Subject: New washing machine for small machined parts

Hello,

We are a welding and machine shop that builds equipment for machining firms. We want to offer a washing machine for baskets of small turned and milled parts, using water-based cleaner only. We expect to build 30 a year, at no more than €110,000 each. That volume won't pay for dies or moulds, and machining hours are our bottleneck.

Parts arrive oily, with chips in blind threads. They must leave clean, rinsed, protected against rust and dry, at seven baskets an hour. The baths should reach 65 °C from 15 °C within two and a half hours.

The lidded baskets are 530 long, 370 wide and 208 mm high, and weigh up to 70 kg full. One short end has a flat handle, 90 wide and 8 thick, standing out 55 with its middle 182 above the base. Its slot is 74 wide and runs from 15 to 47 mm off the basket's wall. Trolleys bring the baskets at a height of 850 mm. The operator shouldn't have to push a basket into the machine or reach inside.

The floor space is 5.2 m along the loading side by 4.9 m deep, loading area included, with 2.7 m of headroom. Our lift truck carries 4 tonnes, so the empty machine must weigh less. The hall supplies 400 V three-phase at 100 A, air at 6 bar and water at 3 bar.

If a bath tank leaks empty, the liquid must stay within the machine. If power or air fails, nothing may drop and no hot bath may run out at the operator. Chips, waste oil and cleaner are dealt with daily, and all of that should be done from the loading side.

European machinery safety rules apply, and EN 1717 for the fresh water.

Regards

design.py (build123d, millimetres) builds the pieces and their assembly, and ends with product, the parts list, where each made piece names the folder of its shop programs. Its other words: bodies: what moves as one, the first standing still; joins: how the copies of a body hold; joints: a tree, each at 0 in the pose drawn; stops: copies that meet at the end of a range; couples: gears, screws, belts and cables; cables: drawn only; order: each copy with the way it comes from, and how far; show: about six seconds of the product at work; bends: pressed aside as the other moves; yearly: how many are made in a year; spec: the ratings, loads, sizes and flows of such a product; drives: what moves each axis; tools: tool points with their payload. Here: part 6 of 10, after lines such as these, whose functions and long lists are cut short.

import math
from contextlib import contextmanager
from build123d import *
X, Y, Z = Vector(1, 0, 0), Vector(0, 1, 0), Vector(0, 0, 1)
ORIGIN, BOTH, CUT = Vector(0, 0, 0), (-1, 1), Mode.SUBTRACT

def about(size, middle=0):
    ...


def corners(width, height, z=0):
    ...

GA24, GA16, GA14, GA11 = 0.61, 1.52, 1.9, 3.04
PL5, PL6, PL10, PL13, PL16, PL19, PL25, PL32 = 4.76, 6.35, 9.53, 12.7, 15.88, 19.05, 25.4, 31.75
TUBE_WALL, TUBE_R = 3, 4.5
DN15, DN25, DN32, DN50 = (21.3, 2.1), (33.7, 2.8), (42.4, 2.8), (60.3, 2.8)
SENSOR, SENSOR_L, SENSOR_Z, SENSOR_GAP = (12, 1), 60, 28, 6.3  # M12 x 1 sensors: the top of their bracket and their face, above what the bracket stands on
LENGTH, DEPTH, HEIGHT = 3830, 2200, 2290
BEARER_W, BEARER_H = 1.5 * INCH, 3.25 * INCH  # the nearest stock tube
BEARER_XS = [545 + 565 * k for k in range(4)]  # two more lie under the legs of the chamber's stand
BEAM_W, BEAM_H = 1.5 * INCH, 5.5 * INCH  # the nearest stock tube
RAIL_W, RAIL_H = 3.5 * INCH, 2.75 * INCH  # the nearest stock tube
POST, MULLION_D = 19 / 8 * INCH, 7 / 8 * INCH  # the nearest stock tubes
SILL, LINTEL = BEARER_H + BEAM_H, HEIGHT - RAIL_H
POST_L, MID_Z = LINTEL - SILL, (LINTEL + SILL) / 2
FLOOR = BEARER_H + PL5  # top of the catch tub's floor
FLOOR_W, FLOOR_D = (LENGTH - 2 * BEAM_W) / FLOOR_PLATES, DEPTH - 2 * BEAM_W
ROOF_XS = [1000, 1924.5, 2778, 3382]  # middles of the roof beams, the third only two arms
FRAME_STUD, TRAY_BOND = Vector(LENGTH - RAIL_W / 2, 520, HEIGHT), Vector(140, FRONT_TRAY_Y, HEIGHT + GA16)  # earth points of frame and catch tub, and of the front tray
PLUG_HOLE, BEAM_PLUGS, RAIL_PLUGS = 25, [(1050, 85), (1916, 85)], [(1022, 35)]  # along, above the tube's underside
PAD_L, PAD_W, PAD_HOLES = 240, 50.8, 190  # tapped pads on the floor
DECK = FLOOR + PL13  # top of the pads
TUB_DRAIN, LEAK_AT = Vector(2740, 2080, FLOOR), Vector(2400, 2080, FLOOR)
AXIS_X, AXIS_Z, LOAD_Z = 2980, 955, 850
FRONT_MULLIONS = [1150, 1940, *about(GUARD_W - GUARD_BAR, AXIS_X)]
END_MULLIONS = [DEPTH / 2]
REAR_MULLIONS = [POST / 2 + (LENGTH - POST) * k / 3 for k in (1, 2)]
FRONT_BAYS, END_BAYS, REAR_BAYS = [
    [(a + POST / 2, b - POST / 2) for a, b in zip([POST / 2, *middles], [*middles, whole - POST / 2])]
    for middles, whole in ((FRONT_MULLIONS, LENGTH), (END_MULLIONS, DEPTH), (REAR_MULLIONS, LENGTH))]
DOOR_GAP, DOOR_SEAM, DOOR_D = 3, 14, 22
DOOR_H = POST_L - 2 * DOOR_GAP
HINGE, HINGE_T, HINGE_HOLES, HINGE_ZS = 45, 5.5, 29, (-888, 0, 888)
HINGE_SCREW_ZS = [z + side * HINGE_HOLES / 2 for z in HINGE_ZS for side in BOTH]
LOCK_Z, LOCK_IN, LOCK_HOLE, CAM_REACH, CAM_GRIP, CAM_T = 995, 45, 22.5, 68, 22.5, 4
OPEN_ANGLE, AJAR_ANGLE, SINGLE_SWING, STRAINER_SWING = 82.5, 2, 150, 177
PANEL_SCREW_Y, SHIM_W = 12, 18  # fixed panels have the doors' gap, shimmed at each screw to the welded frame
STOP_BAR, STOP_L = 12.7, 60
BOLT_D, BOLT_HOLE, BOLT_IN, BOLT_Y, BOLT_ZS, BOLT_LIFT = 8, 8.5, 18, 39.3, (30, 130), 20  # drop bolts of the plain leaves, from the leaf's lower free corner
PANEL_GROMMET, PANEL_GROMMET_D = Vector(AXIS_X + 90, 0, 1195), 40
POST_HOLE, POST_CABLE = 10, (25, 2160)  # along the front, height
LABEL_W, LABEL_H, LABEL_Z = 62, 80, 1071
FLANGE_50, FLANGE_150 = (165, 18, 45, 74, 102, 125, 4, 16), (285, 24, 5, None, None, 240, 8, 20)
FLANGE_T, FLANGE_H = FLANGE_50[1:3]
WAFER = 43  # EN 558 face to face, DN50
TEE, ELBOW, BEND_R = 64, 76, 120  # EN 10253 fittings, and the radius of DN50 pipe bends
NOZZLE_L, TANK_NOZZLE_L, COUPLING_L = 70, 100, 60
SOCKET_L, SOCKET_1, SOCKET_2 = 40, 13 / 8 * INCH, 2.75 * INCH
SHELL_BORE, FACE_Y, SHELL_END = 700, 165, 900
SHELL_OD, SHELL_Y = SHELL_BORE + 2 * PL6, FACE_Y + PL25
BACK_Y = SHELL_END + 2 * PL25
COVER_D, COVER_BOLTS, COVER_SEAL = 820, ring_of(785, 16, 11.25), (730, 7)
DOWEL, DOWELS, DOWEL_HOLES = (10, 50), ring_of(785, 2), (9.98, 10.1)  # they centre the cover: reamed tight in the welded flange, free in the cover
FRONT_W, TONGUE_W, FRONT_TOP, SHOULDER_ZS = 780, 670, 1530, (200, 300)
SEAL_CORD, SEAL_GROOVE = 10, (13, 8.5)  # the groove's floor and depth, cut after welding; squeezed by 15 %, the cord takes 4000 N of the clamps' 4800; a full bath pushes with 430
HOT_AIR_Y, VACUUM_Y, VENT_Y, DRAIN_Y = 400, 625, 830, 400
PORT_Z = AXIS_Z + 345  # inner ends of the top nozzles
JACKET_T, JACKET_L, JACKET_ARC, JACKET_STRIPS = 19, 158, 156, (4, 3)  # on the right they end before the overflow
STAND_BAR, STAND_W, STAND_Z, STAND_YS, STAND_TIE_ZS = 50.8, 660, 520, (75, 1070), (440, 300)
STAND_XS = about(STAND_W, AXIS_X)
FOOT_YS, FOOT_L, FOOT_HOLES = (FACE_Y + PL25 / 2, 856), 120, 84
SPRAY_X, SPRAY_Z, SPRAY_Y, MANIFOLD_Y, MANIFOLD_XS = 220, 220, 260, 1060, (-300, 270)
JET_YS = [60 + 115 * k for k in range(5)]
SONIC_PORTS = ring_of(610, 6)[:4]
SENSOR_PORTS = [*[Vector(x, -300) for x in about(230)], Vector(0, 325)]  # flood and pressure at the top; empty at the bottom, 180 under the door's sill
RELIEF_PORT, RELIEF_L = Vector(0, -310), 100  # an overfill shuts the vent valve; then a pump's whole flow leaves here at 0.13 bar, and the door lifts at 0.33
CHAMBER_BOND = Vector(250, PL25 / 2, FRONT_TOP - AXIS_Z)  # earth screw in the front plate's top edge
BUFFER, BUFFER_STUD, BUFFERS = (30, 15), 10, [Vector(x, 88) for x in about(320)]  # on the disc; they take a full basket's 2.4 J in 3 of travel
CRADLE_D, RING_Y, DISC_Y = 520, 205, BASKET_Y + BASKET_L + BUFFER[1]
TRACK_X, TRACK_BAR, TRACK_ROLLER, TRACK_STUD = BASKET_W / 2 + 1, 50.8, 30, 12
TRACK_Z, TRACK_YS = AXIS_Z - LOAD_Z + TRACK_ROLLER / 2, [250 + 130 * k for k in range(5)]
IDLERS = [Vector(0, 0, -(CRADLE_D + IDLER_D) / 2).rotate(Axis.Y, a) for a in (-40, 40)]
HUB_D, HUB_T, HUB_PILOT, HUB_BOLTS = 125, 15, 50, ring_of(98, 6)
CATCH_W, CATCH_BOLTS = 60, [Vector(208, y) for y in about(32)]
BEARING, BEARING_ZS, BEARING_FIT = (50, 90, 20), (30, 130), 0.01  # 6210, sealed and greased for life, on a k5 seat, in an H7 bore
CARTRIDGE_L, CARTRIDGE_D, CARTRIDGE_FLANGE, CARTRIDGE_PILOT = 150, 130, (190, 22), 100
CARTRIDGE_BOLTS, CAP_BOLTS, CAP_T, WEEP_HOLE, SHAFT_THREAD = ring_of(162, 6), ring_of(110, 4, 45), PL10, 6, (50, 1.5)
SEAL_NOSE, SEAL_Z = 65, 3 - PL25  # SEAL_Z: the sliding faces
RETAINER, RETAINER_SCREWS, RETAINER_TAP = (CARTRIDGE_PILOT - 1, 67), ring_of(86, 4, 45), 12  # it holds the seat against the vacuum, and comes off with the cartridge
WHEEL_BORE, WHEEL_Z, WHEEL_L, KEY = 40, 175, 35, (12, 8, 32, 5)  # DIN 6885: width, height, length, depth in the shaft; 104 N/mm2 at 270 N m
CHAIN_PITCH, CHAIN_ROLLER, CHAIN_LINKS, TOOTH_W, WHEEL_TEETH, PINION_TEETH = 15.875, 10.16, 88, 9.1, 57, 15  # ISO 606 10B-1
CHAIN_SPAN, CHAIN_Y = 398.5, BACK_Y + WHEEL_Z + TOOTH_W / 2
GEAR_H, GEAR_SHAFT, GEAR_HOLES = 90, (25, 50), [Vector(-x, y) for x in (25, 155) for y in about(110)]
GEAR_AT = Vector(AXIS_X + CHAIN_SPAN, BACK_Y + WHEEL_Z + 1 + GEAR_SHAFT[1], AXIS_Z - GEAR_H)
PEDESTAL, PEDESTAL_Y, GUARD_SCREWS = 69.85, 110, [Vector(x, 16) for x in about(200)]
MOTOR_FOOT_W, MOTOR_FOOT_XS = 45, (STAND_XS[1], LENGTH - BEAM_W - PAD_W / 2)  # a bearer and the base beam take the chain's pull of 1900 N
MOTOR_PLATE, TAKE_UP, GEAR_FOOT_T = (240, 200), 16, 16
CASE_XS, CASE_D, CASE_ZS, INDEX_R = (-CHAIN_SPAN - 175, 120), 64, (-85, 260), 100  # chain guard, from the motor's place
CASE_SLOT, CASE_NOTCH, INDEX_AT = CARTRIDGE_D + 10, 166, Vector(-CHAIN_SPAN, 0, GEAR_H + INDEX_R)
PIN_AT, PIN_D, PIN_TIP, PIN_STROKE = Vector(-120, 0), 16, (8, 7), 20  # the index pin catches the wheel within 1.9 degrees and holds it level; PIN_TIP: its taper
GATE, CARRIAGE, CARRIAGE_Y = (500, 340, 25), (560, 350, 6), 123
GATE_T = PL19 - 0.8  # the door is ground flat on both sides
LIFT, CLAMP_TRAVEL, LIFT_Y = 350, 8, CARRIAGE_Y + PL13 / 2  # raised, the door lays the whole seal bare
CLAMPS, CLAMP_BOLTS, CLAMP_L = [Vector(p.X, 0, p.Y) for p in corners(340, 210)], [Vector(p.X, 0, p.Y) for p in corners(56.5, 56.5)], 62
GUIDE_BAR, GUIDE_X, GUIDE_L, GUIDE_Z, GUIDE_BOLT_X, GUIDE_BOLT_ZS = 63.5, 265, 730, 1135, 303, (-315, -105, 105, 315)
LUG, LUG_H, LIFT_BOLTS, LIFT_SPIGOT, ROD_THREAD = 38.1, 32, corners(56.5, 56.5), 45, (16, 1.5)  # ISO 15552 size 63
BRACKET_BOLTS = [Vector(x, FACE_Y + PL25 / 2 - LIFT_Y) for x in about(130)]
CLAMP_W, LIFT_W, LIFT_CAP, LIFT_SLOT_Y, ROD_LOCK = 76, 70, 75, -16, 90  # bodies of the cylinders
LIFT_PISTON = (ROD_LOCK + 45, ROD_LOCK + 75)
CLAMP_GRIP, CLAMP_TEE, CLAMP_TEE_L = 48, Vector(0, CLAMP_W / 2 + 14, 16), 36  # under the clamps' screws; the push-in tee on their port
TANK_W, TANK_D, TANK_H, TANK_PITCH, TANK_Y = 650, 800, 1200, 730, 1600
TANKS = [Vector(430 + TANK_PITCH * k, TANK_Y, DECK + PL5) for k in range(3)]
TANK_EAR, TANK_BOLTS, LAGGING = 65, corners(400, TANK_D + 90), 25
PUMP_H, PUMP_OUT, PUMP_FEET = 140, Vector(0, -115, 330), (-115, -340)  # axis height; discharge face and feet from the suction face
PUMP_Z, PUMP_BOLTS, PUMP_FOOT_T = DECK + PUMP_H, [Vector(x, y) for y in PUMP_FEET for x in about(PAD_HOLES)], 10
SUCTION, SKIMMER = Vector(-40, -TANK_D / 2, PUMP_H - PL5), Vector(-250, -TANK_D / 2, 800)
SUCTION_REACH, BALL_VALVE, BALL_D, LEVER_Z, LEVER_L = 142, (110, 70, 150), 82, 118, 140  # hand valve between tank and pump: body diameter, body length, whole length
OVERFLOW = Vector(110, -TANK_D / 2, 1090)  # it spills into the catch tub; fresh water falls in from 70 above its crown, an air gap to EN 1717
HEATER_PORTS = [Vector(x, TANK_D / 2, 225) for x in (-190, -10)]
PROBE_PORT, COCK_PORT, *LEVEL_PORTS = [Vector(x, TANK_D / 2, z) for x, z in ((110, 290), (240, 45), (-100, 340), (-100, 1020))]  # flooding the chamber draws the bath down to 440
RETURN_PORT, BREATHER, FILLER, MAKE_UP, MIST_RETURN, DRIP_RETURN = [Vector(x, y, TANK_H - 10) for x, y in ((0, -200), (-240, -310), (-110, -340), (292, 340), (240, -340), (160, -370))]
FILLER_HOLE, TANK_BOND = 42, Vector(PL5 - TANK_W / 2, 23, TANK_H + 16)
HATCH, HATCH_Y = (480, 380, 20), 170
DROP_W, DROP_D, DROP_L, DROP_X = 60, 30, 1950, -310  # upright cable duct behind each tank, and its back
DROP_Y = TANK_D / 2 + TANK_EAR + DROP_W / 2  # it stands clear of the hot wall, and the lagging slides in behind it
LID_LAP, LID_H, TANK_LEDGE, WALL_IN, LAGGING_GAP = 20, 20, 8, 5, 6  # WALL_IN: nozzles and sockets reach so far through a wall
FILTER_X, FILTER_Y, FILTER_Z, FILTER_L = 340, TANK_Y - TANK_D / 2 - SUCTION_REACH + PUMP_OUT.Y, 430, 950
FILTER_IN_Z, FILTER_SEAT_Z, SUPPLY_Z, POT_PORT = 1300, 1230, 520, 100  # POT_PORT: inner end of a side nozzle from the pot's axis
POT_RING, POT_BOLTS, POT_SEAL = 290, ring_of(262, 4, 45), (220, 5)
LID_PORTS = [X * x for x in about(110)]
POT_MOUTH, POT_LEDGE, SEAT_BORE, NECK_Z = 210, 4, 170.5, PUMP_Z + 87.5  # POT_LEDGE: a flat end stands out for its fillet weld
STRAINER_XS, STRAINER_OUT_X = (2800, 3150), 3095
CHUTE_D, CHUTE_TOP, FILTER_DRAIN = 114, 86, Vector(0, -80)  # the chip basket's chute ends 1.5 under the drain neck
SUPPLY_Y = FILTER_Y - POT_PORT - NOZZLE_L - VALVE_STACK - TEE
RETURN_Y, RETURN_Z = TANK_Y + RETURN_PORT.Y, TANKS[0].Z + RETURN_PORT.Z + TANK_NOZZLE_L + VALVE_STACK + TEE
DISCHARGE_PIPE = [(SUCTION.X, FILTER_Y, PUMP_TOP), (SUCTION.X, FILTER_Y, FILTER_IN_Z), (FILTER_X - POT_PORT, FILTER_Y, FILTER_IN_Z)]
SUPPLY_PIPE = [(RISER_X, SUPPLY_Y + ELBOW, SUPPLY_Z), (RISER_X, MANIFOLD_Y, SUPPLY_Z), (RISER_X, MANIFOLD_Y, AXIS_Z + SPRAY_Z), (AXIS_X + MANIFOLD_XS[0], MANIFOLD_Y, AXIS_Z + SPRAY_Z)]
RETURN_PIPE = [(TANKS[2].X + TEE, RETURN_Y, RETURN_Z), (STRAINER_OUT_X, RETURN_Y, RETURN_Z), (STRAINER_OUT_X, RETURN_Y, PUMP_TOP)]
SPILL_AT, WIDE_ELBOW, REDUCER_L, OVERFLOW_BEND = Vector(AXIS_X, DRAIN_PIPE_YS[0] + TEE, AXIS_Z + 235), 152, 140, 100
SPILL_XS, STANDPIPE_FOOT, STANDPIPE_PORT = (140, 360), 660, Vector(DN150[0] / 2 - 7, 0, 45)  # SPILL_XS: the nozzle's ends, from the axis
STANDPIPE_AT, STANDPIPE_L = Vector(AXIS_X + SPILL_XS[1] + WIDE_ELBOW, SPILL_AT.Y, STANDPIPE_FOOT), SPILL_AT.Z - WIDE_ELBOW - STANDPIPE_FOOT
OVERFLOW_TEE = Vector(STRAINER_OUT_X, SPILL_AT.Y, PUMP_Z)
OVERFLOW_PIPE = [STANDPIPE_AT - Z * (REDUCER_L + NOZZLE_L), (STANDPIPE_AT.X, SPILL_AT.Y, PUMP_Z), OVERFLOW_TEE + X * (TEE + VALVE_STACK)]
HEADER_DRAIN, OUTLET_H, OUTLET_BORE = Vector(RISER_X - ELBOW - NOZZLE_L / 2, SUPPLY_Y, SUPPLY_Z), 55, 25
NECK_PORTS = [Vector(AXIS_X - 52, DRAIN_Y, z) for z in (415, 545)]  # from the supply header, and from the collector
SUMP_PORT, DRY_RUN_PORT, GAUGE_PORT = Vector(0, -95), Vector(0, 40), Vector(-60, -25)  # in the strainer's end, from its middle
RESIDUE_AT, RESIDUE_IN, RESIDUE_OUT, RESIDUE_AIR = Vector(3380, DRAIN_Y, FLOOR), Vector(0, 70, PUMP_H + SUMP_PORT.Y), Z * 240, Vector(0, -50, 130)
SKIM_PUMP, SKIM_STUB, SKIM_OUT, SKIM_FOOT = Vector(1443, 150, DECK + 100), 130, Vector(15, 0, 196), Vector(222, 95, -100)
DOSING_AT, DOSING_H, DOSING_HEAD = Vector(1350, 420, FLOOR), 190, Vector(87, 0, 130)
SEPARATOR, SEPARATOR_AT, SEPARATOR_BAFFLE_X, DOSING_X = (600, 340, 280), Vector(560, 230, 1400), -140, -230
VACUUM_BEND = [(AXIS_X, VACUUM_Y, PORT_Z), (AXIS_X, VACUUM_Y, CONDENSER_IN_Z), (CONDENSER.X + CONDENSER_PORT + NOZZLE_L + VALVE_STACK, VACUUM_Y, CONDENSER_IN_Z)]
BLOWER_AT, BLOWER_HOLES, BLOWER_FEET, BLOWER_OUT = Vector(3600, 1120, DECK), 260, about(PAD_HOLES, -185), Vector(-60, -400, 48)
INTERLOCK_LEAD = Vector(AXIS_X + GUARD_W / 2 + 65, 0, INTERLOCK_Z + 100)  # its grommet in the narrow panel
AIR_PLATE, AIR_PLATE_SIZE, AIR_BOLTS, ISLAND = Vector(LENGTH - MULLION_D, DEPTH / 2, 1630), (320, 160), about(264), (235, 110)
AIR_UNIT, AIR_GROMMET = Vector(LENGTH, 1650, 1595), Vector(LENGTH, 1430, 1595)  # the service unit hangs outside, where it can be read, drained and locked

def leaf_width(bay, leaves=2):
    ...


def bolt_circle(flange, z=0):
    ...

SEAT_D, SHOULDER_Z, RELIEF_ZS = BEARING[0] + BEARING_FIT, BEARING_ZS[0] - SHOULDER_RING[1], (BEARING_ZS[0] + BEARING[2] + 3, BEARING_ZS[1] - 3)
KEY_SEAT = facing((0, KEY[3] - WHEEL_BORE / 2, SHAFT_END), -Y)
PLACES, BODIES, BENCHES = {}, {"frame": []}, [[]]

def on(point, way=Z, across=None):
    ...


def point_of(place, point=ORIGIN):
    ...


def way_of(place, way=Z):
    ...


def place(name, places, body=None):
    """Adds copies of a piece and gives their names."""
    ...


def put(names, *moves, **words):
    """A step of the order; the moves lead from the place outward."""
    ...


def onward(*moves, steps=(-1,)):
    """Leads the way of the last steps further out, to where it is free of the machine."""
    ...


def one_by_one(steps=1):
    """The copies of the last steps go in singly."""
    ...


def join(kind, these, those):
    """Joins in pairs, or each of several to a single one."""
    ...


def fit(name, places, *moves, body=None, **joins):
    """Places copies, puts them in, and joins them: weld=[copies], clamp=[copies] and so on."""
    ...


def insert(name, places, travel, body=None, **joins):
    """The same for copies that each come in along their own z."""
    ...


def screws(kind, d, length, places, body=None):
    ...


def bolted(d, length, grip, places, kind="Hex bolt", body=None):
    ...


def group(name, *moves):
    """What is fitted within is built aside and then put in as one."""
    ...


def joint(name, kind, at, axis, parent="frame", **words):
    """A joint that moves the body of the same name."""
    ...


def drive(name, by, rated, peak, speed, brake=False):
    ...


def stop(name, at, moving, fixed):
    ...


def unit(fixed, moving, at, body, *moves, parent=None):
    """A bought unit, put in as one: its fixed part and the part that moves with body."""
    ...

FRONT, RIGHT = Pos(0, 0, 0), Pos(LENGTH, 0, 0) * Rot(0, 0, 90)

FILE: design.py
REAR, LEFT = Pos(LENGTH, DEPTH, 0) * Rot(0, 0, 180), Pos(0, DEPTH, 0) * Rot(0, 0, -90)
FLOOR_COPIES = ["Floor plate-1", "Floor plate-2", "Drain plate-1"]
CAM_SENSORS = [on((x - side * 14, MULLION_D, LOCK_Z), Y, X * side) for x, side in ((FRONT_BAYS[1][0], 1), (FRONT_BAYS[2][1], -1))]  # they see the cams of the two daily doors that lock to a mullion, shut and locked
LEAF_SENSOR = on((sum(FRONT_BAYS[0]) / 2 + 70, 18, LINTEL), -Z, -Y)  # under the top rail, it sees the upper edge of the front pair's lock leaf, which opens first


def floor_under(places):
    return [FLOOR_COPIES[int((at.position.X - BEAM_W) // FLOOR_W)] for at in places]


def build_base():
    ends = fit("End bearer", [Pos(x, 0, 0) for x in (BEAM_W / 2, LENGTH - BEAM_W / 2)])
    bearers = fit("Floor bearer", [Pos(x, 0, 0) for x in (*BEARER_XS, *STAND_XS)], Z * 200)
    long = fit("Long base beam", [wall * Pos(0, 0, BEARER_H) for wall in (FRONT, REAR)], Z * 200)
    short = fit("Short base beam", [wall * Pos(0, 0, BEARER_H) for wall in (LEFT, RIGHT)], Z * 200, weld=ends)
    for beam in long:
        join("weld", [beam], bearers + short)
    last = short[:1]
    for k, copy in enumerate(FLOOR_COPIES):
        last = fit(copy[:-2], Pos(BEAM_W + (k + 0.5) * FLOOR_W, DEPTH / 2, BEARER_H), Z * 300, weld=long + last)
    join("weld", last, short[1:])
    join("weld", bearers, floor_under(PLACES["Floor bearer"]))
    pads = pad_places()
    join("weld", fit("Mounting pad", pads, Z * 300, weld=floor_under(pads))[-1:], short[1:])
    sleepers = [Pos(tank.X + p.X, tank.Y, FLOOR) for tank in TANKS for p in TANK_BOLTS[1:3]]
    fit("Tank sleeper", sleepers, Z * 200, weld=floor_under(sleepers))
    fit("Pump pad", PUMP_SEATS, Z * 300, weld=floor_under(PUMP_SEATS))
    fit("Mounting pad", [Pos(BLOWER_AT + Vector(x, sum(BLOWER_FEET) / 2, -PL13)) * Rot(0, 0, 90) for x in about(BLOWER_HOLES)], Z * 300, weld=last)
    fit("Small socket", on(TUB_DRAIN, -Z), Z * 200, weld=last)
    fit("Sensor bracket", Pos(LEAK_AT), Z * 200, weld=floor_under([Pos(LEAK_AT)]))


def build_frame():
    def uprights(name, wall, xs):
        return fit(name, [wall * Pos(x, 0, MID_Z) for x in xs], Z * 100)

    front = uprights("Near post", FRONT, [0]) + uprights("Panel post", RIGHT, [0]) + uprights("Latch mullion", FRONT, FRONT_MULLIONS[:1])
    front += uprights("Hinge mullion", FRONT, FRONT_MULLIONS[1:2]) + uprights("Guard mullion", FRONT, FRONT_MULLIONS[2:3]) + uprights("Panel mullion", FRONT, FRONT_MULLIONS[3:])
    rear = uprights("Far post", REAR, [0]) + uprights("Hinge post", LEFT, [0])
    rear += uprights("Plain mullion", REAR, REAR_MULLIONS[:1]) + uprights("Latch mullion", REAR, REAR_MULLIONS[1:])
    ends = uprights("Hinge mullion", LEFT, END_MULLIONS) + uprights("Panel mullion", RIGHT, END_MULLIONS)
    long = fit("Long top rail", [wall * Pos(0, 0, LINTEL) for wall in (FRONT, REAR)], Z * 100)
    short = fit("Short top rail", [wall * Pos(0, 0, LINTEL) for wall in (LEFT, RIGHT)], Z * 100, weld=ends)
    beams = fit("Roof beam", [Pos(x, RAIL_W, LINTEL) for x in (*ROOF_XS[:2], ROOF_XS[3])], Z * 100)
    fit("Roof arm", Pos(ROOF_XS[2], RAIL_W, LINTEL), Z * 100, weld=long[:1])
    fit("Long roof arm", Pos(ROOF_XS[2], DEPTH - RAIL_W, LINTEL) * Rot(0, 0, 180), Z * 100, weld=long[1:])
    join("weld", ends, ["Short base beam-1", "Short base beam-2"])
    for k, row in enumerate((front, rear)):
        join("weld", row, [f"Long base beam-{k + 1}"])
        join("weld", row + short + beams, [long[k]])
    for wall, beam, xs in ((FRONT, "Long base beam-1", [sum(FRONT_BAYS[0]) / 2, FRONT_BAYS[1][0] - STOP_L / 2 + 12, FRONT_BAYS[2][1] - STOP_L / 2 - 5]),
                           (LEFT, "Short base beam-1", [sum(bay) / 2 for bay in END_BAYS]),
                           (REAR, "Long base beam-2", [REAR_BAYS[0][1] - STOP_L / 2 - 5, *(bay[0] + STOP_L / 2 + 5 for bay in REAR_BAYS[1:])])):
        fit("Door stop", [wall * Pos(x, MULLION_D, SILL) for x in xs], Z * 50, weld=[beam])
    fit("Sensor bracket", CAM_SENSORS, Y * 50, weld=["Latch mullion-1", "Guard mullion-1"])
    fit("Sensor bracket", LEAF_SENSOR, -Z * 50, weld=long[:1])
    fit("Air plate", on(AIR_PLATE, -X), -X * 100, weld=ends[1:])
    fit("Earth stud", Pos(FRAME_STUD), Z * 50, weld=short[1:])


def fit_cam(name, at, piece):
    fit(piece, at, way_of(at, -Z) * 20, body=name)
    screws("Hex bolt", 6, 12, [at * on(-Z * (CAM_GRIP + CAM_T), -Z)], name)


def hang_door(name, piece, wall, jamb, width, hand, lock=None, angle=0, swing=180, after=None, welded=None, fittings=None, cam="Lock cam", locks=None, over=0):
    """A leaf on the jamb at its right (hand 1) or left (-1), standing open by angle, with its locks "shut" or "undone"; over turns it upside down."""
    line = wall * Pos(jamb - hand * DOOR_GAP / 2, 0, MID_Z)
    swung = line * Pos(0, -HINGE_T, 0) * Rot(0, 0, hand * angle) * Pos(0, HINGE_T, 0)
    leaf = swung * Pos(-hand * (width + DOOR_GAP) / 2, 0, 0)
    undone, locks = 90 if lock == "undone" else 0, (locks or {"lock": LOCK_Z}) if lock else {}
    keyholes = {f"{name} {key}": leaf * on((hand * (LOCK_IN - width / 2), 0, z - MID_Z), -Y, X * hand) * Rot(0, 0, -undone) for key, z in locks.items()}
    shut = keyholes if lock == "shut" else {}
    joint(name, "hinge", point_of(line, -Y * HINGE_T), Z * hand, range=[-angle, swing - angle], holds_by="hand", after={**dict.fromkeys(shut, 90), **(after or {})})
    with group(name, way_of(wall, -Y) * 200):
        copy = fit(piece, leaf * Rot(0, over, 0), body=name)
        if welded:
            fit(welded[0], leaf * welded[1], way_of(leaf, Y) * 60, body=name, weld=copy)
        for seat in [Pos(0, 0, z) * Rot(0, 90 - 90 * hand, 0) for z in HINGE_ZS]:
            put(place("Hinge frame wing", line * seat) + place("Hinge door wing", swung * seat, name), way_of(swung, -Y) * 30)
        screws("Sunk screw", 6, 10, [swung * on((-hand * HINGE_HOLES / 2, -HINGE_T, z), -Y) for z in HINGE_SCREW_ZS], name)
        for key, keyhole in keyholes.items():
            parts = unit("Lock housing", "Lock insert", keyhole, key, way_of(keyhole) * 40, parent=name)
            insert("Lock nut", [keyhole * on(-Z * GA16, -Z)], 40, name)
            joint(key, "hinge", keyhole.position, way_of(keyhole, -Z), name, range=[-undone, 90 - undone], holds_by=parts, after={name: -angle} if angle else {})
            if undone:
                fit_cam(key, keyhole, cam)
        if fittings:
            fittings(name)
    screws("Sunk screw", 6, 10, [line * on((hand * HINGE_HOLES / 2, -HINGE_T, z), -Y) for z in HINGE_SCREW_ZS])
    for key, keyhole in shut.items():
        fit_cam(key, keyhole, cam)
        onward(*([Z * 100, X * 440, Z * 700] if wall == REAR else [Z * 800]), way_of(wall, Y) * 70, steps=(-2, -1))
    return copy, leaf


def fit_emergency_stop(at, way, sheet, body=None):
    insert("Stop ground", [on(at, way)], 20, body)
    insert("Emergency stop", [on(at + way, way)], 60, body)
    insert("Lock nut", [on(at - way * sheet, -way)], 60, body)


def fit_sensor(name, bracket):
    insert(name, [bracket * Pos(0, 0, SENSOR_GAP)], 40)
    insert("Sensor nut", [bracket * Pos(0, 0, SENSOR_Z)], 50)


def fit_panels():
    for name, wall, bay in (("Loading panel", FRONT, FRONT_BAYS[3]), ("Narrow panel", FRONT, FRONT_BAYS[4]), ("End panel", RIGHT, END_BAYS[0]), ("Air panel", RIGHT, END_BAYS[1])):
        fit(name, wall * Pos(sum(bay) / 2, 0, MID_Z), way_of(wall, -Y) * 100)
        seats = [wall * on((x, PANEL_SCREW_Y, MID_Z + z), X * side, Z) for x, side in zip(bay, (1, -1)) for z in HINGE_ZS]
        fit("Panel shim", seats, way_of(wall, -Y) * 40)
        screws("Hex bolt", 6, 12, [at * Pos(0, 0, DOOR_GAP + GA16) for at in seats])
        onward(*([Y * 80] if wall == FRONT else [-X * 30, Z * 60, -X * 50]), steps=(-2, -1))
        if name == "Loading panel":  # its left screws are reached through the strainer's doorway
            onward(-X * 360, -Y * 200, steps=(-2,))
    insert("Panel grommet", [on(PANEL_GROMMET, -Y)], 20, snap=["Loading panel-1"])
    insert("Panel grommet", [on(AIR_GROMMET, X)], 20, snap=["Air panel-1"])
    insert("Panel grommet", [on(INTERLOCK_LEAD, -Y)], 20, snap=["Narrow panel-1"])
    fit("Air service unit", service := on(AIR_UNIT, X, -Y), X * 100)
    screws("Hex bolt", 6, 12, [service * Pos(x, 0, 3) for x in AIR_BOLTS])


def hang_doors():
    pairs = [("front", "Front", FRONT, FRONT_BAYS[0], 0), ("far end", "End", LEFT, END_BAYS[0], AJAR_ANGLE), ("near end", "End", LEFT, END_BAYS[1], 0)]
    for name, piece, wall, bay, angle in pairs:
        first = {f"{name} right door": 30} if angle else {f"{name} right door lock": 90, f"{name} right door": 30}
        door, bolt, guide = f"{name} left door", f"{name} drop bolt", Pos(leaf_width(bay) / 2 - BOLT_IN, 0, -DOOR_H / 2)
        _, leaf = hang_door(door, f"{piece} plain leaf", wall, bay[0], leaf_width(bay), -1, after={**first, bolt: BOLT_LIFT}, welded=("Bolt guide", guide))
        knob = leaf * guide * Pos(0, BOLT_Y, BOLT_ZS[1])
        pin = fit("Drop bolt", knob, Z * 140, way_of(wall, Y) * 15, Z * (700 if wall == FRONT else 1500), way_of(wall, Y) * 50, body=bolt)
        joint(bolt, "slide", knob.position, Z, door, range=[0, BOLT_ZS[1]], comes_out=True)
        stop(bolt, 0, pin[0], pin[0].replace("Drop bolt", "Bolt guide"))
        copy, leaf = hang_door(f"{name} right door", f"{piece} lock leaf", wall, bay[1], leaf_width(bay), 1, "undone" if angle else "shut", angle)
        if name == "near end":
            insert("Warning label", [leaf * on((LOCK_IN + 3 - leaf_width(bay) / 2, 0, LABEL_Z - MID_Z), -Y)], 20, "near end right door", glue=copy)
    hang_door("rear door 1", "Rear door", REAR, REAR_BAYS[0][0], leaf_width(REAR_BAYS[0], 1), -1, "shut", locks={"lock": MID_Z}, over=180)
    for k, bay in enumerate(REAR_BAYS[1:]):
        hang_door(f"rear door {k + 2}", "Rear door", REAR, bay[1], leaf_width(bay, 1), 1, "shut", locks={"lock": MID_Z})
    hang_door("strainer door", "Strainer door", FRONT, FRONT_BAYS[2][0], leaf_width(FRONT_BAYS[2], 1), -1, "shut", swing=STRAINER_SWING, after={"single door": -OPEN_ANGLE})
    for bracket in CAM_SENSORS:
        fit_sensor("Door sensor", bracket)
        onward(way_of(bracket, X) * 670, steps=(-2, -1))
    fit_sensor("Door sensor", LEAF_SENSOR)
    onward(Y * 40, X * 700, -Y * 300, steps=(-2, -1))  # through the single door's opening
    hang_door("single door", "Single door", FRONT, FRONT_BAYS[1][1], leaf_width(FRONT_BAYS[1], 1), 1, "undone", OPEN_ANGLE, SINGLE_SWING)
    for tube, z0, plugs in (("Long base beam", BEARER_H, BEAM_PLUGS), ("Long top rail", LINTEL, RAIL_PLUGS)):
        insert("Hole plug", [wall * on((x, 0, z0 + z), -Y) for wall in (FRONT, REAR) for x, z in plugs], 20, snap=[tube + "-1", tube + "-2"])
    insert("Post grommet", [on((POST_CABLE[0], 0, POST_CABLE[1]), -Y)], 20, snap=["Near post-1"])


def flanges(faces, way, onto):
    """DN50 flanges whose faces look along way, welded onto pipe ends."""
    return fit("Flange DN50", [on(p, way) for p in faces], way * 30, weld=onto)


def fit_valve(name, face, way, stem, *moves, out=None):
    """It slides in between its flanges along its stem, or else from out."""
    middle = face + way * WAFER / 2
    parts = unit("Valve body", "Valve disc", on(middle, stem, way), name, (out or stem) * 150, *moves)
    bolted(16, 100, WAFER + 2 * FLANGE_T, [on(face, way) * Pos(hole) for hole in bolt_circle(FLANGE_50, WAFER + FLANGE_T)])
    joint(name, "hinge", middle, stem, range=[0, 90])
    drive(name, parts, 10, 15, 90)  # at the end and the start of the springs' stroke; the disc takes 7 N m


def couple(size, at, axis, aside, pipes, *moves):
    halves = [fit(f"Coupling half {size}", on(at, axis, aside * side), aside * side * 45, *moves) for side in BOTH]
    for half in halves:
        join("clamp", half, pipes)


def pad_bolts(pads, grip, *moves):
    screws("Hex bolt", 10, 20 if grip < PL13 else 30, [at * Pos(x, 0, PL13 + grip) for at in pads for x in about(PAD_HOLES)])
    onward(*moves)


def prop_up(name, pad):
    """A foot plate on a pad, with a post welded on it."""
    return fit(name, pad * Pos(0, 0, PL13 + PL10), Z * 30, weld=fit("Foot plate", pad * Pos(0, 0, PL13)))


MOTOR_PADS = [Pos(x, GEAR_AT.Y + PEDESTAL_Y, FLOOR) * Rot(0, 0, 90) for x in MOTOR_FOOT_XS]


def on_axis(y, x=0, z=0):
    return Vector(AXIS_X + x, y, AXIS_Z + z)


def build_stand():
    places = [Pos(x, y, FLOOR) for x in STAND_XS for y in STAND_YS]
    legs = fit("Stand leg", places, Z * 100, weld=floor_under(places))
    ties = fit("Stand tie", [on((at.position.X + STAND_BAR / 2, at.position.Y, z), X) for at, z in zip(places, STAND_TIE_ZS)], Z * 250, weld=legs[:2])
    join("weld", ties, legs[2:])
    fit("Stand rail", [Pos(x, STAND_YS[0], STAND_Z) for x in STAND_XS], Z * 100, weld=legs)


def build_chamber():
    feet = [Pos(x, y, STAND_Z) for y in FOOT_YS for x in STAND_XS]
    with group("chamber", Z * 30, Y * 400, Z * 270, X * 20, Y * 1800):
        front = fit("Chamber front plate", Pos(on_axis(FACE_Y)))
        shell = fit("Chamber shell", Pos(on_axis(SHELL_Y)), Y * 50, weld=front)
        fit("Chamber flange", on(on_axis(SHELL_END), Y), Y * 50, weld=shell)
        saddle = fit("Chamber saddle", Pos(on_axis(FOOT_YS[1])), -Z * 200, weld=shell)
        fit("Chamber foot", feet, -Z * 50, weld=front + saddle)
        ports = [Vector(AXIS_X, y, PORT_Z) for y in (HOT_AIR_Y, VENT_Y)]
        flanges([p + Z * (NOZZLE_L + FLANGE_H) for p in ports], Z, fit("Short nozzle", [Pos(p) for p in ports], Z * 50, weld=shell))
        flanges([Vector(VACUUM_BEND[-1]) - X * FLANGE_H], -X, fit("Vacuum bend", Pos(VACUUM_BEND[0]), Z * 50, weld=shell))
        weld_strainer(shell)
        weld_standpipe(shell)
    screws("Cap screw", 12, 16, [at * on((0, y, -TUBE_WALL), -Z) for at in feet for y in about(FOOT_HOLES)])
    onward(-Z * 70)
    one_by_one()
    screws("Hex bolt", 6, 12, [Pos(on_axis(FACE_Y) + CHAMBER_BOND)])
    fit("Cover dowel", [on(on_axis(SHELL_END), Y) * Pos(p) for p in DOWELS], Y * 40, press=["Chamber flange-1"])
    for count, side in zip(JACKET_STRIPS, BOTH):
        fit("Chamber jacket", [on(on_axis(SHELL_Y + 10 + JACKET_L * k), Y, X * side) for k in range(count)], X * side * 150, glue=shell)
        one_by_one()
    for k, p in enumerate(IDLERS):
        name, at = f"support roller {k + 1}", on_axis(SHELL_Y) + p
        fit("Support roller", on(at + Y * 0.25, Y), Y * 800, body=name)
        fit("Roller pin", on(at, Y), Y * 800)
        joint(name, "hinge", at, Y)


def build_rotor():
    back, body = on(on_axis(BACK_Y), Y), "cradle"

    def along(z):
        return back * Pos(0, 0, z)

    with group("rotor", Y * 800, X * 20, Y * 1300):
        cover = fit("Chamber cover", back)
        bars = [on(on_axis(SPRAY_Y, side * SPRAY_X, SPRAY_Z), Y, Vector(-side * SPRAY_X, 0, -SPRAY_Z)) for side in BOTH]
        pipes = fit("Spray pipe", bars, -Y * 150, weld=cover)
        fit("Spray pipe end", [at * Pos(0, 0, -GA11) for at in bars], -Y * 30, weld=pipes)
        manifold = fit("Spray manifold", Pos(on_axis(MANIFOLD_Y, 0, SPRAY_Z)), Y * 50, weld=pipes)
        fit("Weld cap", on(on_axis(MANIFOLD_Y, MANIFOLD_XS[1], SPRAY_Z), X), X * 30, weld=manifold)
        insert("Spray jet", [at * on((DN25[0] / 2, 0, y), X) for at in bars for y in JET_YS], 30)
        fit("Cartridge seal", along(1.2), Y * 30)
        with group("cartridge", Y * 60):
            cartridge = fit("Bearing cartridge", back)
            join("press", put(place("Face seal cup", along(SEAL_Z)) + place("Face seal seat", along(SEAL_Z)), -Y * 30)[:1], cartridge)
            fit("Seat retainer", along(SEAL_Z), -Y * 30)
            screws("Cap screw", 4, 10, [along(SEAL_Z - GA11) * on(p, -Z) for p in RETAINER_SCREWS])
        screws("Hex bolt", 12, 35, [along(CARTRIDGE_FLANGE[1]) * Pos(p) for p in CARTRIDGE_BOLTS])
        with group("cradle", -Y * 800):
            disc = fit("Cradle disc", on(on_axis(DISC_Y), Y), body=body)
            rails = fit("Cradle rail", [Pos(on_axis(RING_Y + PL16, p.X, p.Y)) for p in corners(2 * TRACK_X + PL13, 2 * TRACK_Z)], -Y * 50, body=body, weld=disc)
            fit("Cradle ring", on(on_axis(RING_Y), Y), -Y * 50, body=body, weld=rails)
            fit("Basket catch", catch := on(on_axis(RING_Y + PL16), Y), X * 100, body=body)
            screws("Hex bolt", 6, 12, [catch * Pos(p + Z * GA24) for p in CATCH_BOLTS], body)
            insert("Track roller", [on(on_axis(y, p.X, p.Y), -X * p.X / TRACK_X) for p in corners(2 * TRACK_X, 2 * TRACK_Z) for y in TRACK_YS], 30, body)
            insert("Basket buffer", [on(on_axis(DISC_Y), Y) * on(p, -Z) for p in BUFFERS], 15, body)
            shaft = fit("Cradle shaft", back, Y * 50, body=body)
            screws("Hex bolt", 10, 30, [along(DISC_Y + PL13 + HUB_T - BACK_Y) * Pos(p) for p in HUB_BOLTS], body)
            join("press", put(place("Face seal bellows", along(SEAL_Z), body) + place("Face seal head", along(SEAL_Z), body), Y * 300)[:1], shaft)
        fit("Shoulder ring", along(SHOULDER_Z), Y * 200, body=body)
        unit("Bearing outer ring", "Bearing inner ring", along(BEARING_ZS[0]), body, Y * 200)
        fit("Inner spacer", along(BEARING_ZS[0] + BEARING[2]), Y * 200, body=body)
        fit("Outer spacer", along(BEARING_ZS[0] + BEARING[2]), Y * 200)
        unit("Bearing outer ring", "Bearing inner ring", along(BEARING_ZS[1]), body, Y * 200)
        fit("Shaft nut", along(CARTRIDGE_L), Y * 100, body=body)
        fit("Bearing cap", along(CARTRIDGE_L), Y * 100)
        screws("Cap screw", 8, 25, [along(CARTRIDGE_L + CAP_T) * Pos(p) for p in CAP_BOLTS])
        fit("Cover seal", along(-PL25 - 0.3 * COVER_SEAL[1]), -Y * 800)
    screws("Hex bolt", 12, 45, [back * Pos(p) for p in COVER_BOLTS])
    fit("Ultrasonic rod", [back * Pos(p) for p in SONIC_PORTS], Y * 650)
    fit("Relief valve", back * Pos(RELIEF_PORT), Y * 200)
    for name, port in zip(("Level sensor", "Pressure sensor", "Level sensor"), SENSOR_PORTS):
        fit(name, back * Pos(port), Y * 80)
    fit("Shaft key", back * KEY_SEAT.location, Z * 30, body=body)
    fit("Chain wheel", on(on_axis(CHAIN_Y), Y), Y * 80, body=body)
    fit("Wheel washer", along(WHEEL_Z + WHEEL_L), Y * 30, body=body)
    screws("Hex bolt", 12, 35, [along(WHEEL_Z + WHEEL_L + PL6)], body)
    with group("motor stand", Z * 150, Y * 400, -X * 60, Y * 700):
        feet, y = fit("Motor foot", [pad * Pos(0, 0, PL13) for pad in MOTOR_PADS]), GEAR_AT.Y + PEDESTAL_Y
        beam = fit("Motor beam", on((MOTOR_FOOT_XS[0] - MOTOR_FOOT_W / 2, y, DECK + PL19 + PEDESTAL / 2), X), Z * 30, weld=feet)
        post = fit("Motor post", Pos(GEAR_AT.X, y, DECK + PL19 + PEDESTAL), Z * 30, weld=beam)
        fit("Motor plate", Pos(GEAR_AT), Z * 30, weld=post)
    pad_bolts(MOTOR_PADS, PL19, -X * 120)
    seat, pinion = Pos(GEAR_AT) * Rot(0, 0, -90), on(on_axis(CHAIN_Y, CHAIN_SPAN), Y)
    with group("gear motor", Z * 20, Y * 1100):
        motor = unit("Gear motor case", "Gear motor shaft", seat, "cradle motor")
        fit("Chain pinion", pinion, -Y * 60, body="cradle motor")
        insert("Set screw", [pinion * on((GEAR_SHAFT[0] / 2 + 12, 0, 15), X)], 30, "cradle motor")
    bolted(8, 35, GEAR_FOOT_T + PL10, [seat * on(p - Z * PL10, -Z) for p in GEAR_HOLES], "Cap screw")
    one_by_one(2)
    put(place("Drive chain", on(on_axis(CHAIN_Y), Y)), in_place="opened")  # closed by its connecting link
    with group("chain guard", Z * 350):
        guard = fit("Chain guard", Pos(GEAR_AT))
        fit("Sensor nut", on(GEAR_AT + INDEX_AT - Y * GA16, -Y), -Y * 80, weld=guard)
        fit("Chain guard front", Pos(GEAR_AT), -Y * 30, weld=guard)
    fit("Position sensor", on(on_axis(CHAIN_Y + TOOTH_W / 2 + 5, 0, INDEX_R), Y), Y * 80)
    fit("Sensor nut", on(GEAR_AT + INDEX_AT, Y), Y * 50)
    with group("chain pan", -Z * 150, Y * 40, -X * 180, Y * 1200):
        fit("Chain pan front", Pos(GEAR_AT), -Y * 30, weld=fit("Chain pan", Pos(GEAR_AT)))
    bolted(6, 20, PL10 + 2 * GA16, [Pos(GEAR_AT + p + Z * GA16) for p in GUARD_SCREWS])
    plunger = along(CARTRIDGE_L) * on(PIN_AT, -Z)
    pin = unit("Index cylinder", "Index pin", plunger, "index pin", -Y * 30, -Z * 130, -X * 350)
    joint("index pin", "slide", plunger.position, Y, range=[0, PIN_STROKE])
    drive("index pin", pin, 174, 295, 100)
    for at in (0, PIN_STROKE):
        stop("index pin", at, pin[1], pin[0])
    joint("cradle", "hinge", on_axis(BACK_Y), Y)
    joint("cradle motor", "hinge", pinion.position, Y)
    drive("cradle", motor, 270, 470, 71, brake=True)  # 75 N m at 45 rpm through 15:57


def build_chamber_door():
    fit("Door seal", on(on_axis(FACE_Y + SEAL_GROOVE[1] - SEAL_CORD / 2), Y), -Y * 300, snap=["Chamber front plate-1"])
    with group("chamber door", -Y * 300):
        carriage = fit("Door carriage", Pos(on_axis(CARRIAGE_Y)), body="door lift")
        fit("Carriage lug", Pos(on_axis(LIFT_Y, 0, CARRIAGE[1] / 2)), Z * 30, body="door lift", weld=carriage)
        clamps = [unit("Clamp cylinder", "Clamp rod", on(on_axis(CARRIAGE_Y) + p, -Y), "door clamp", -Y * 60, parent="door lift") for p in CLAMPS]
        screws("Cap screw", 6, 60, [on(on_axis(CARRIAGE_Y - CLAMP_GRIP) + clamp + p, -Y) for clamp in CLAMPS for p in CLAMP_BOLTS], "door lift")
        door = fit("Chamber door", Pos(on_axis(FACE_Y - GATE_T)), Y * 40, body="door clamp")
        insert("Cylinder switch", [on(on_axis(CARRIAGE_Y - CLAMP_GRIP / 2, CLAMP_W / 2) + CLAMPS[3], X)], 20, "door lift", clamp=clamps[3][:1])
        for side in BOTH:
            fit("Door guide", Pos(AXIS_X + side * GUIDE_X, FACE_Y, GUIDE_Z) * Rot(0, 90 - 90 * side, 0), X * side * 40)
    fit("Guide strip", [Pos(AXIS_X + side * GUIDE_BOLT_X, FACE_Y - GUIDE_BAR, GUIDE_Z) for side in BOTH], -Y * 300)
    screws("Cap screw", 10, 90, [on((AXIS_X + side * GUIDE_BOLT_X, FACE_Y - GUIDE_BAR - PL13, GUIDE_Z + z), -Y) for side in BOTH for z in GUIDE_BOLT_ZS])
    top = Vector(AXIS_X, LIFT_Y, FRONT_TOP)
    with group("lift cylinder", Z * 40, -Y * 300):
        fit("Lift bracket", Pos(top))
        lift = unit("Lift cylinder", "Lift rod", Pos(top + Z * PL19), "door lift", Z * 450)
        screws("Cap screw", 8, 35, [on(top + p, -Z) for p in LIFT_BOLTS])
        insert("Cylinder switch", [on(top + Vector(LIFT_W / 2, LIFT_SLOT_Y, PL19 + sum(LIFT_PISTON) / 2 + z), X, Z) for z in (0, LIFT)], 20, clamp=lift[:1])
    screws("Hex bolt", 12, 35, [Pos(top + p + Z * PL19) for p in BRACKET_BOLTS])
    joint("door lift", "slide", on_axis(LIFT_Y), Z, range=[0, LIFT], after={"door clamp": CLAMP_TRAVEL})
    joint("door clamp", "slide", on_axis(FACE_Y), -Y, "door lift", range=[0, CLAMP_TRAVEL])
    drive("door lift", lift, 1680, 1870, 150, brake=True)
    drive("door clamp", clamps[0], 4800, 4800, 20)  # four springs of 1200 N; air draws each back with 1750
    for at in (0, LIFT):
        stop("door lift", at, lift[1], lift[0])
    stop("door clamp", 0, door[0], "Chamber front plate-1")
    stop("door clamp", CLAMP_TRAVEL, clamps[0][1], clamps[0][0])


PUMP_SEATS = [Pos(tank.X + SUCTION.X, FILTER_Y - PUMP_OUT.Y, DECK) for tank in TANKS] + [Pos(STRAINER_OUT_X, RETURN_Y + PUMP_OUT.Y, DECK) * Rot(0, 0, 180)]
FILTER_PADS = [Pos(tank.X + FILTER_X, FILTER_Y, FLOOR) for tank in TANKS]
SKIM_PAD, SEPARATOR_PAD, DOSING_PAD = Pos(SKIM_PUMP + SKIM_FOOT - Z * PL13), Pos(SEPARATOR_AT.X, SEPARATOR_AT.Y, FLOOR), Pos(DOSING_AT)
RESIDUE_PAD = Pos(RESIDUE_AT) * Rot(0, 0, 90)
BATHS = ("wash", "rinse", "preserve")

def close_pot(mouth, lift, fittings):
    """Seal, lid and bolts on the ring at a pot's mouth, and what the lid's two ports take."""
    insert("Pot seal", [mouth * Pos(0, 0, PL19 - 0.3 * POT_SEAL[1])], lift)
    insert("Pot lid", [mouth * Pos(0, 0, PL19)], lift)
    for name, port in zip(fittings, LID_PORTS):
        insert(name, [mouth * Pos(port + Z * (PL19 + PL13))], lift)
    screws("Hex bolt", 12, 35, [mouth * Pos(p + Z * (PL19 + PL13)) for p in POT_BOLTS])


STRAINER_MOUTH, STRAINER_END = on((STRAINER_XS[0], DRAIN_Y, PUMP_Z), -X, Z), on((STRAINER_XS[1], DRAIN_Y, PUMP_Z), X)
STRAINER_FACE = Vector(STRAINER_OUT_X, DRAIN_Y + POT_PORT + NOZZLE_L + FLANGE_H, PUMP_Z)


def weld_strainer(chamber):
    neck = fit("Drain neck", Pos(AXIS_X, DRAIN_Y, NECK_Z), -Z * 50, weld=chamber)
    shell = fit("Strainer shell", Pos(STRAINER_MOUTH.position), -Z * 50, weld=neck)
    fit("Drain stub", [on(p, -X) for p in NECK_PORTS], -X * 300, weld=neck)
    fit("Drain stub", STRAINER_END * Pos(SUMP_PORT + Z * PL10), X * 30, weld=fit("Strainer end", STRAINER_END, X * 30, weld=shell))
    fit("Strainer seat", STRAINER_MOUTH * Pos(0, 0, -PL6), -X * 30, weld=shell)
    fit("Pot ring", STRAINER_MOUTH, -X * 30, weld=shell)
    flanges([STRAINER_FACE], Y, fit("Short nozzle", on((STRAINER_OUT_X, DRAIN_Y + POT_PORT, PUMP_Z), Y), Y * 30, weld=shell))


def weld_standpipe(chamber):
    nozzle = fit("Overflow nozzle", Pos(SPILL_AT), X * 250, weld=chamber)
    elbow = fit("Standpipe elbow", on(SPILL_AT + X * SPILL_XS[1], X, -Z), X * 100, weld=nozzle)
    shell = fit("Standpipe", Pos(STANDPIPE_AT), -Z * 30, weld=elbow)
    fit("Small socket", on(STANDPIPE_AT + STANDPIPE_PORT, X), X * 30, weld=shell)
    fit("Short nozzle", Pos(OVERFLOW_PIPE[0]), -Z * 30, weld=fit("Standpipe reducer", Pos(STANDPIPE_AT), -Z * 30, weld=shell))


def fit_pump(name, piece, torques, k, *moves):
    parts = unit(f"{piece} case", f"{piece} rotor", PUMP_SEATS[k], name, *moves)
    screws("Hex bolt", 10, 20, [PUMP_SEATS[k] * Pos(p + Z * PUMP_FOOT_T) for p in PUMP_BOLTS])
    onward(Z * 10, way_of(PUMP_SEATS[k], -Y) * 450, X * 40)
    joint(name, "hinge", point_of(PUMP_SEATS[k], (0, -200, PUMP_H)), way_of(PUMP_SEATS[k], -Y))
    drive(name, parts, *torques, 17400)
    return parts[:1]


def build_tanks():
    breathers = []
    for k, tank in enumerate(TANKS):
        with group(f"{BATHS[k]} tank", Z * 150, X * (50, 520, 10)[k], Y * 1300):
            bottom = fit("Tank bottom", Pos(tank))
            front = fit("Tank front wall", Pos(tank), Z * 50, weld=bottom)
            rear = fit("Tank rear wall", Pos(tank), X * 50 + Y * 50, weld=bottom + front)
            top = fit("Tank top" if k else "Wash tank top", Pos(tank + Z * TANK_H), Z * 100, weld=front + rear)
            name, middle = f"{BATHS[k]} suction cock", tank + SUCTION - Y * (SUCTION_REACH - BALL_VALVE[2] / 2)
            cock = unit("Suction cock body", "Suction cock ball", on(middle, Z, -Y), name, -Y * 100)
            join("weld", cock[:1], front)
            joint(name, "hinge", middle, -Z, range=[0, 90], holds_by=cock)
            fit("Overflow elbow", on(tank + OVERFLOW, -Y, -Z), -Y * 30, weld=front)
            nozzles = fit("Tank nozzle", [Pos(tank + RETURN_PORT), Pos(tank + BREATHER)], Z * 30, weld=top)
            flanges([tank + RETURN_PORT + Z * (TANK_NOZZLE_L + FLANGE_H)], Z, nozzles[:1])
            breathers += nozzles[1:]
            fit("Make-up stub", Pos(tank + MAKE_UP), Z * 30, weld=top)
            if not k:
                fit("Make-up stub", [Pos(tank + p) for p in (MIST_RETURN, DRIP_RETURN)], Z * 30, weld=top)
            fit("Small socket", on(tank + SKIMMER + Y * WALL_IN, -Y), -Y * 30, weld=front)
            fit("Small socket", [on(tank + p - Y * WALL_IN, Y) for p in (PROBE_PORT, COCK_PORT, *LEVEL_PORTS)], Y * 30, weld=rear)
            fit("Heater socket", [on(tank + p - Y * WALL_IN, Y) for p in HEATER_PORTS], Y * 30, weld=rear)
            fit("Tank cable duct", on(tank + Vector(DROP_X, DROP_Y), X, Z), Y * 100, weld=bottom + top)
            fit("Front lagging", Pos(tank - Y * (TANK_D / 2 + LAGGING)), -Y * 250, glue=front)
            fit("Rear lagging", Pos(tank + Y * TANK_D / 2), Y * 38, X * 100, Y * 120, glue=rear)
            for side, wall in ((-1, front), (1, rear)):
                fit("Side lagging", Pos(tank + X * side * TANK_W / 2) * Rot(0, 0, -90 * side), X * side * 50, glue=wall)
            for name, ports, reach in (("Bath heater", HEATER_PORTS, 700), ("Temperature probe", [PROBE_PORT], 200), ("Level switch", LEVEL_PORTS, 150), ("Bath cock", [COCK_PORT], 30)):
                insert(name, [on(tank + p + Y * (SOCKET_L - WALL_IN), Y) for p in ports], reach)
            screws("Hex bolt", 6, 12, [on(tank + TANK_BOND, X)])
            insert("Socket plug" if k else "Pipe nipple", [on(tank + SKIMMER - Y * (SOCKET_L - WALL_IN), -Y)], 30)
            if not k:
                fit("Floating skimmer", on(tank + SKIMMER + Y * WALL_IN, Y), Y * 430, X * 200, Z * 500)
                insert("Pipe grommet", [Pos(tank.X + FILLER.X, tank.Y + FILLER.Y, tank.Z + TANK_H + GA11)], 20, snap=top)
            with group(f"{BATHS[k]} tank lid", Z * 50):
                lid = fit("Tank lid", Pos(tank + Vector(0, HATCH_Y, TANK_H + GA11)), rests=top)
                fit("Lid handle", Pos(tank + Vector(0, HATCH_Y, TANK_H + GA11 + LID_H)), Z * 30, weld=lid)
        screws("Hex bolt", 10, 16, [Pos(tank + p) for p in TANK_BOLTS])
        onward(-X * 100)
    return breathers


def header(centres, branch, end="Weld cap"):
    """A capped run along x with a tee for each tank."""
    tees, last = [], fit(end, on(centres[0] - X * TEE, -X))
    for centre in centres:
        if tees:
            last = fit("Header pipe", on(centre - X * (TANK_PITCH - TEE), X), X * 30, weld=tees[-1:])
        tees += fit("Weld tee", on(centre, branch, X), X * 30, weld=last)
    return tees


def build_supply():
    outlets = []
    for k, (tank, pad) in enumerate(zip(TANKS, FILTER_PADS)):
        axis = Vector(pad.position.X, FILTER_Y)
        pump = fit_pump(f"{BATHS[k]} pump", "Pump", (9.9, 25), k, -Y * 80, Z * 1000, X * 300)
        couple("DN50", point_of(PUMP_SEATS[k], Z * PUMP_H), Y, X, pump + [f"Suction cock body-{k + 1}"], Z * 200, X * 260)
        outlets.append(axis + Vector(0, -POT_PORT - NOZZLE_L - FLANGE_H, SUPPLY_Z))
        with group(f"{BATHS[k]} filter", Z * 300, X * (10, 10, 185)[k]):
            post = prop_up("Filter post", pad)
            shell = fit("Filter shell", Pos(axis + Z * FILTER_Z), Z * 30, weld=fit("Pot end", Pos(axis + Z * (FILTER_Z - PL10)), Z * 30, weld=post))
            seat = fit("Basket seat", Pos(axis + Z * (FILTER_SEAT_Z - PL6)), Z * 200, weld=shell)
            mouth = Pos(axis + Z * (FILTER_Z + FILTER_L))
            fit("Pot ring", mouth, Z * 30, weld=shell)
            riser = fit("Discharge pipe", Pos(X * tank.X + DISCHARGE_PIPE[0]), -X * 60, weld=shell)
            flanges(outlets[-1:], -Y, fit("Short nozzle", on(axis + Vector(0, -POT_PORT, SUPPLY_Z), -Y), -Y * 30, weld=shell))
            fit("Filter basket", Pos(axis + Z * FILTER_SEAT_Z), Z * 950, rests=seat)
            close_pot(mouth, 30, ["Filter gauge", "Bleed cock"])
        pad_bolts([pad], PL10, Y * 170)
        couple("DN50", point_of(PUMP_SEATS[k], PUMP_OUT), Z, X, riser + pump, -Y * 350)
        fit("Drain cock", on(axis + FILTER_DRAIN + Z * (FILTER_Z - PL10), -Z, -X), -Z * 60)
    with group("supply header", -Y * 40, Z * 1012, -X * 2800):
        centres = [Vector(p.X, SUPPLY_Y, SUPPLY_Z) for p in outlets]
        tees = header(centres, Y)
        flanges([p - Y * WAFER for p in outlets], Y, tees)
        spacer = fit("Header sump", Pos(HEADER_DRAIN), X * 30, weld=tees[-1:])
        fit("Weld outlet", Pos(HEADER_DRAIN), -Z * 30, weld=spacer)
        elbow = fit("Weld elbow", on(centres[-1] + X * (TEE + NOZZLE_L), X, Y), X * 30, weld=spacer)
        tail = fit("Supply pipe", Pos(SUPPLY_PIPE[0]), Y * 30, weld=elbow)
    for bath, face, stem in zip(BATHS, outlets, (Z, Z, -X)):  # the last actuator lies flat under the collector
        fit_valve(f"{bath} supply valve", face, -Y, stem, *([] if stem == Z else [-X * 270, Z * 2000]))
    couple("DN50", SUPPLY_PIPE[-1], X, Z, tail + ["Spray manifold-1"])
    fit("Sump valve", on(HEADER_DRAIN - Z * OUTLET_H, -Z), -Z * 30)


def close_strainer():
    fit("Chip basket", STRAINER_MOUTH, -X * 290, Z * 90)
    close_pot(STRAINER_MOUTH, 260, ["Bleed cock"] * 2)  # they show that it is empty before it is opened
    onward(-X * 250)
    insert("Level sensor", [STRAINER_END * Pos(DRY_RUN_PORT + Z * PL10)], 80)
    insert("Level transmitter", [STRAINER_END * Pos(GAUGE_PORT + Z * PL10), on(STANDPIPE_AT + STANDPIPE_PORT + X * SOCKET_L, X)], 30)
    onward(Z * 40)
    one_by_one()
    fit("Residue pump", RESIDUE_PAD * Pos(0, 0, PL13), X * 100, Z * 200, X * 500)
    pad_bolts([RESIDUE_PAD], 10, X * 100)


def build_return():
    pump = fit_pump("drain pump", "Drain pump", (4.9, 12), 3, Y * 100, Z * 150, Y * 900)
    suction, discharge, branch = point_of(PUMP_SEATS[3], Z * PUMP_H), point_of(PUMP_SEATS[3], PUMP_OUT), OVERFLOW_TEE + X * (TEE + FLANGE_H)
    with group("drain pipe", -X * 250, -Z * 60, Y * 500, Z * 150, Y * 1200):
        spool = fit("Drain pipe", on(OVERFLOW_TEE + Y * TEE, Y))
        tee = fit("Weld tee", on(OVERFLOW_TEE, X, Y), -Y * 30, weld=spool)
        flanges([STRAINER_FACE + Y * WAFER], -Y, tee)
        flanges([branch], X, tee)
    couple("DN50", suction, Y, X, spool + pump, Z * 200)
    fit_valve("drain valve", STRAINER_FACE, Y, -X, Z * 150)
    onward(Y * 40, -X * 200, Z * 160, steps=(-2,))
    onward(Z * 100)
    with group("overflow pipe", X * 150, Z * 100, X * 500):
        leg = fit("Overflow pipe", Pos(OVERFLOW_PIPE[0]))
        flanges([branch + X * WAFER], -X, leg)
    couple("DN50", OVERFLOW_PIPE[0], Z, Y, leg + ["Short nozzle-4"])
    fit_valve("overflow valve", branch, X, Z, -Z * 20, X * 350, Z * 100, out=Y)
    onward(X * 30, steps=(-2,))
    onward(Y * 150, Z * 50, steps=(-2, -1))
    faces = [tank + RETURN_PORT + Z * (TANK_NOZZLE_L + FLANGE_H) for tank in TANKS]
    with group("return header", Z * 200, Y * 250):
        tees = header([Vector(p.X, RETURN_Y, RETURN_Z) for p in faces], -Z, "Header end")
        fit("Make-up stub", PLACES["Header end"][0], -X * 30, weld=["Header end-1"])
        flanges([p + Z * WAFER for p in faces], -Z, tees)
        riser = fit("Return pipe", Pos(RETURN_PIPE[0]), X * 30, weld=tees[-1:])
    couple("DN50", discharge, Z, X, riser + pump)
    for bath, face in zip(BATHS, faces):
        fit_valve(f"{bath} return valve", face, Z, X, Y * 200)
        onward(-Z * 20)
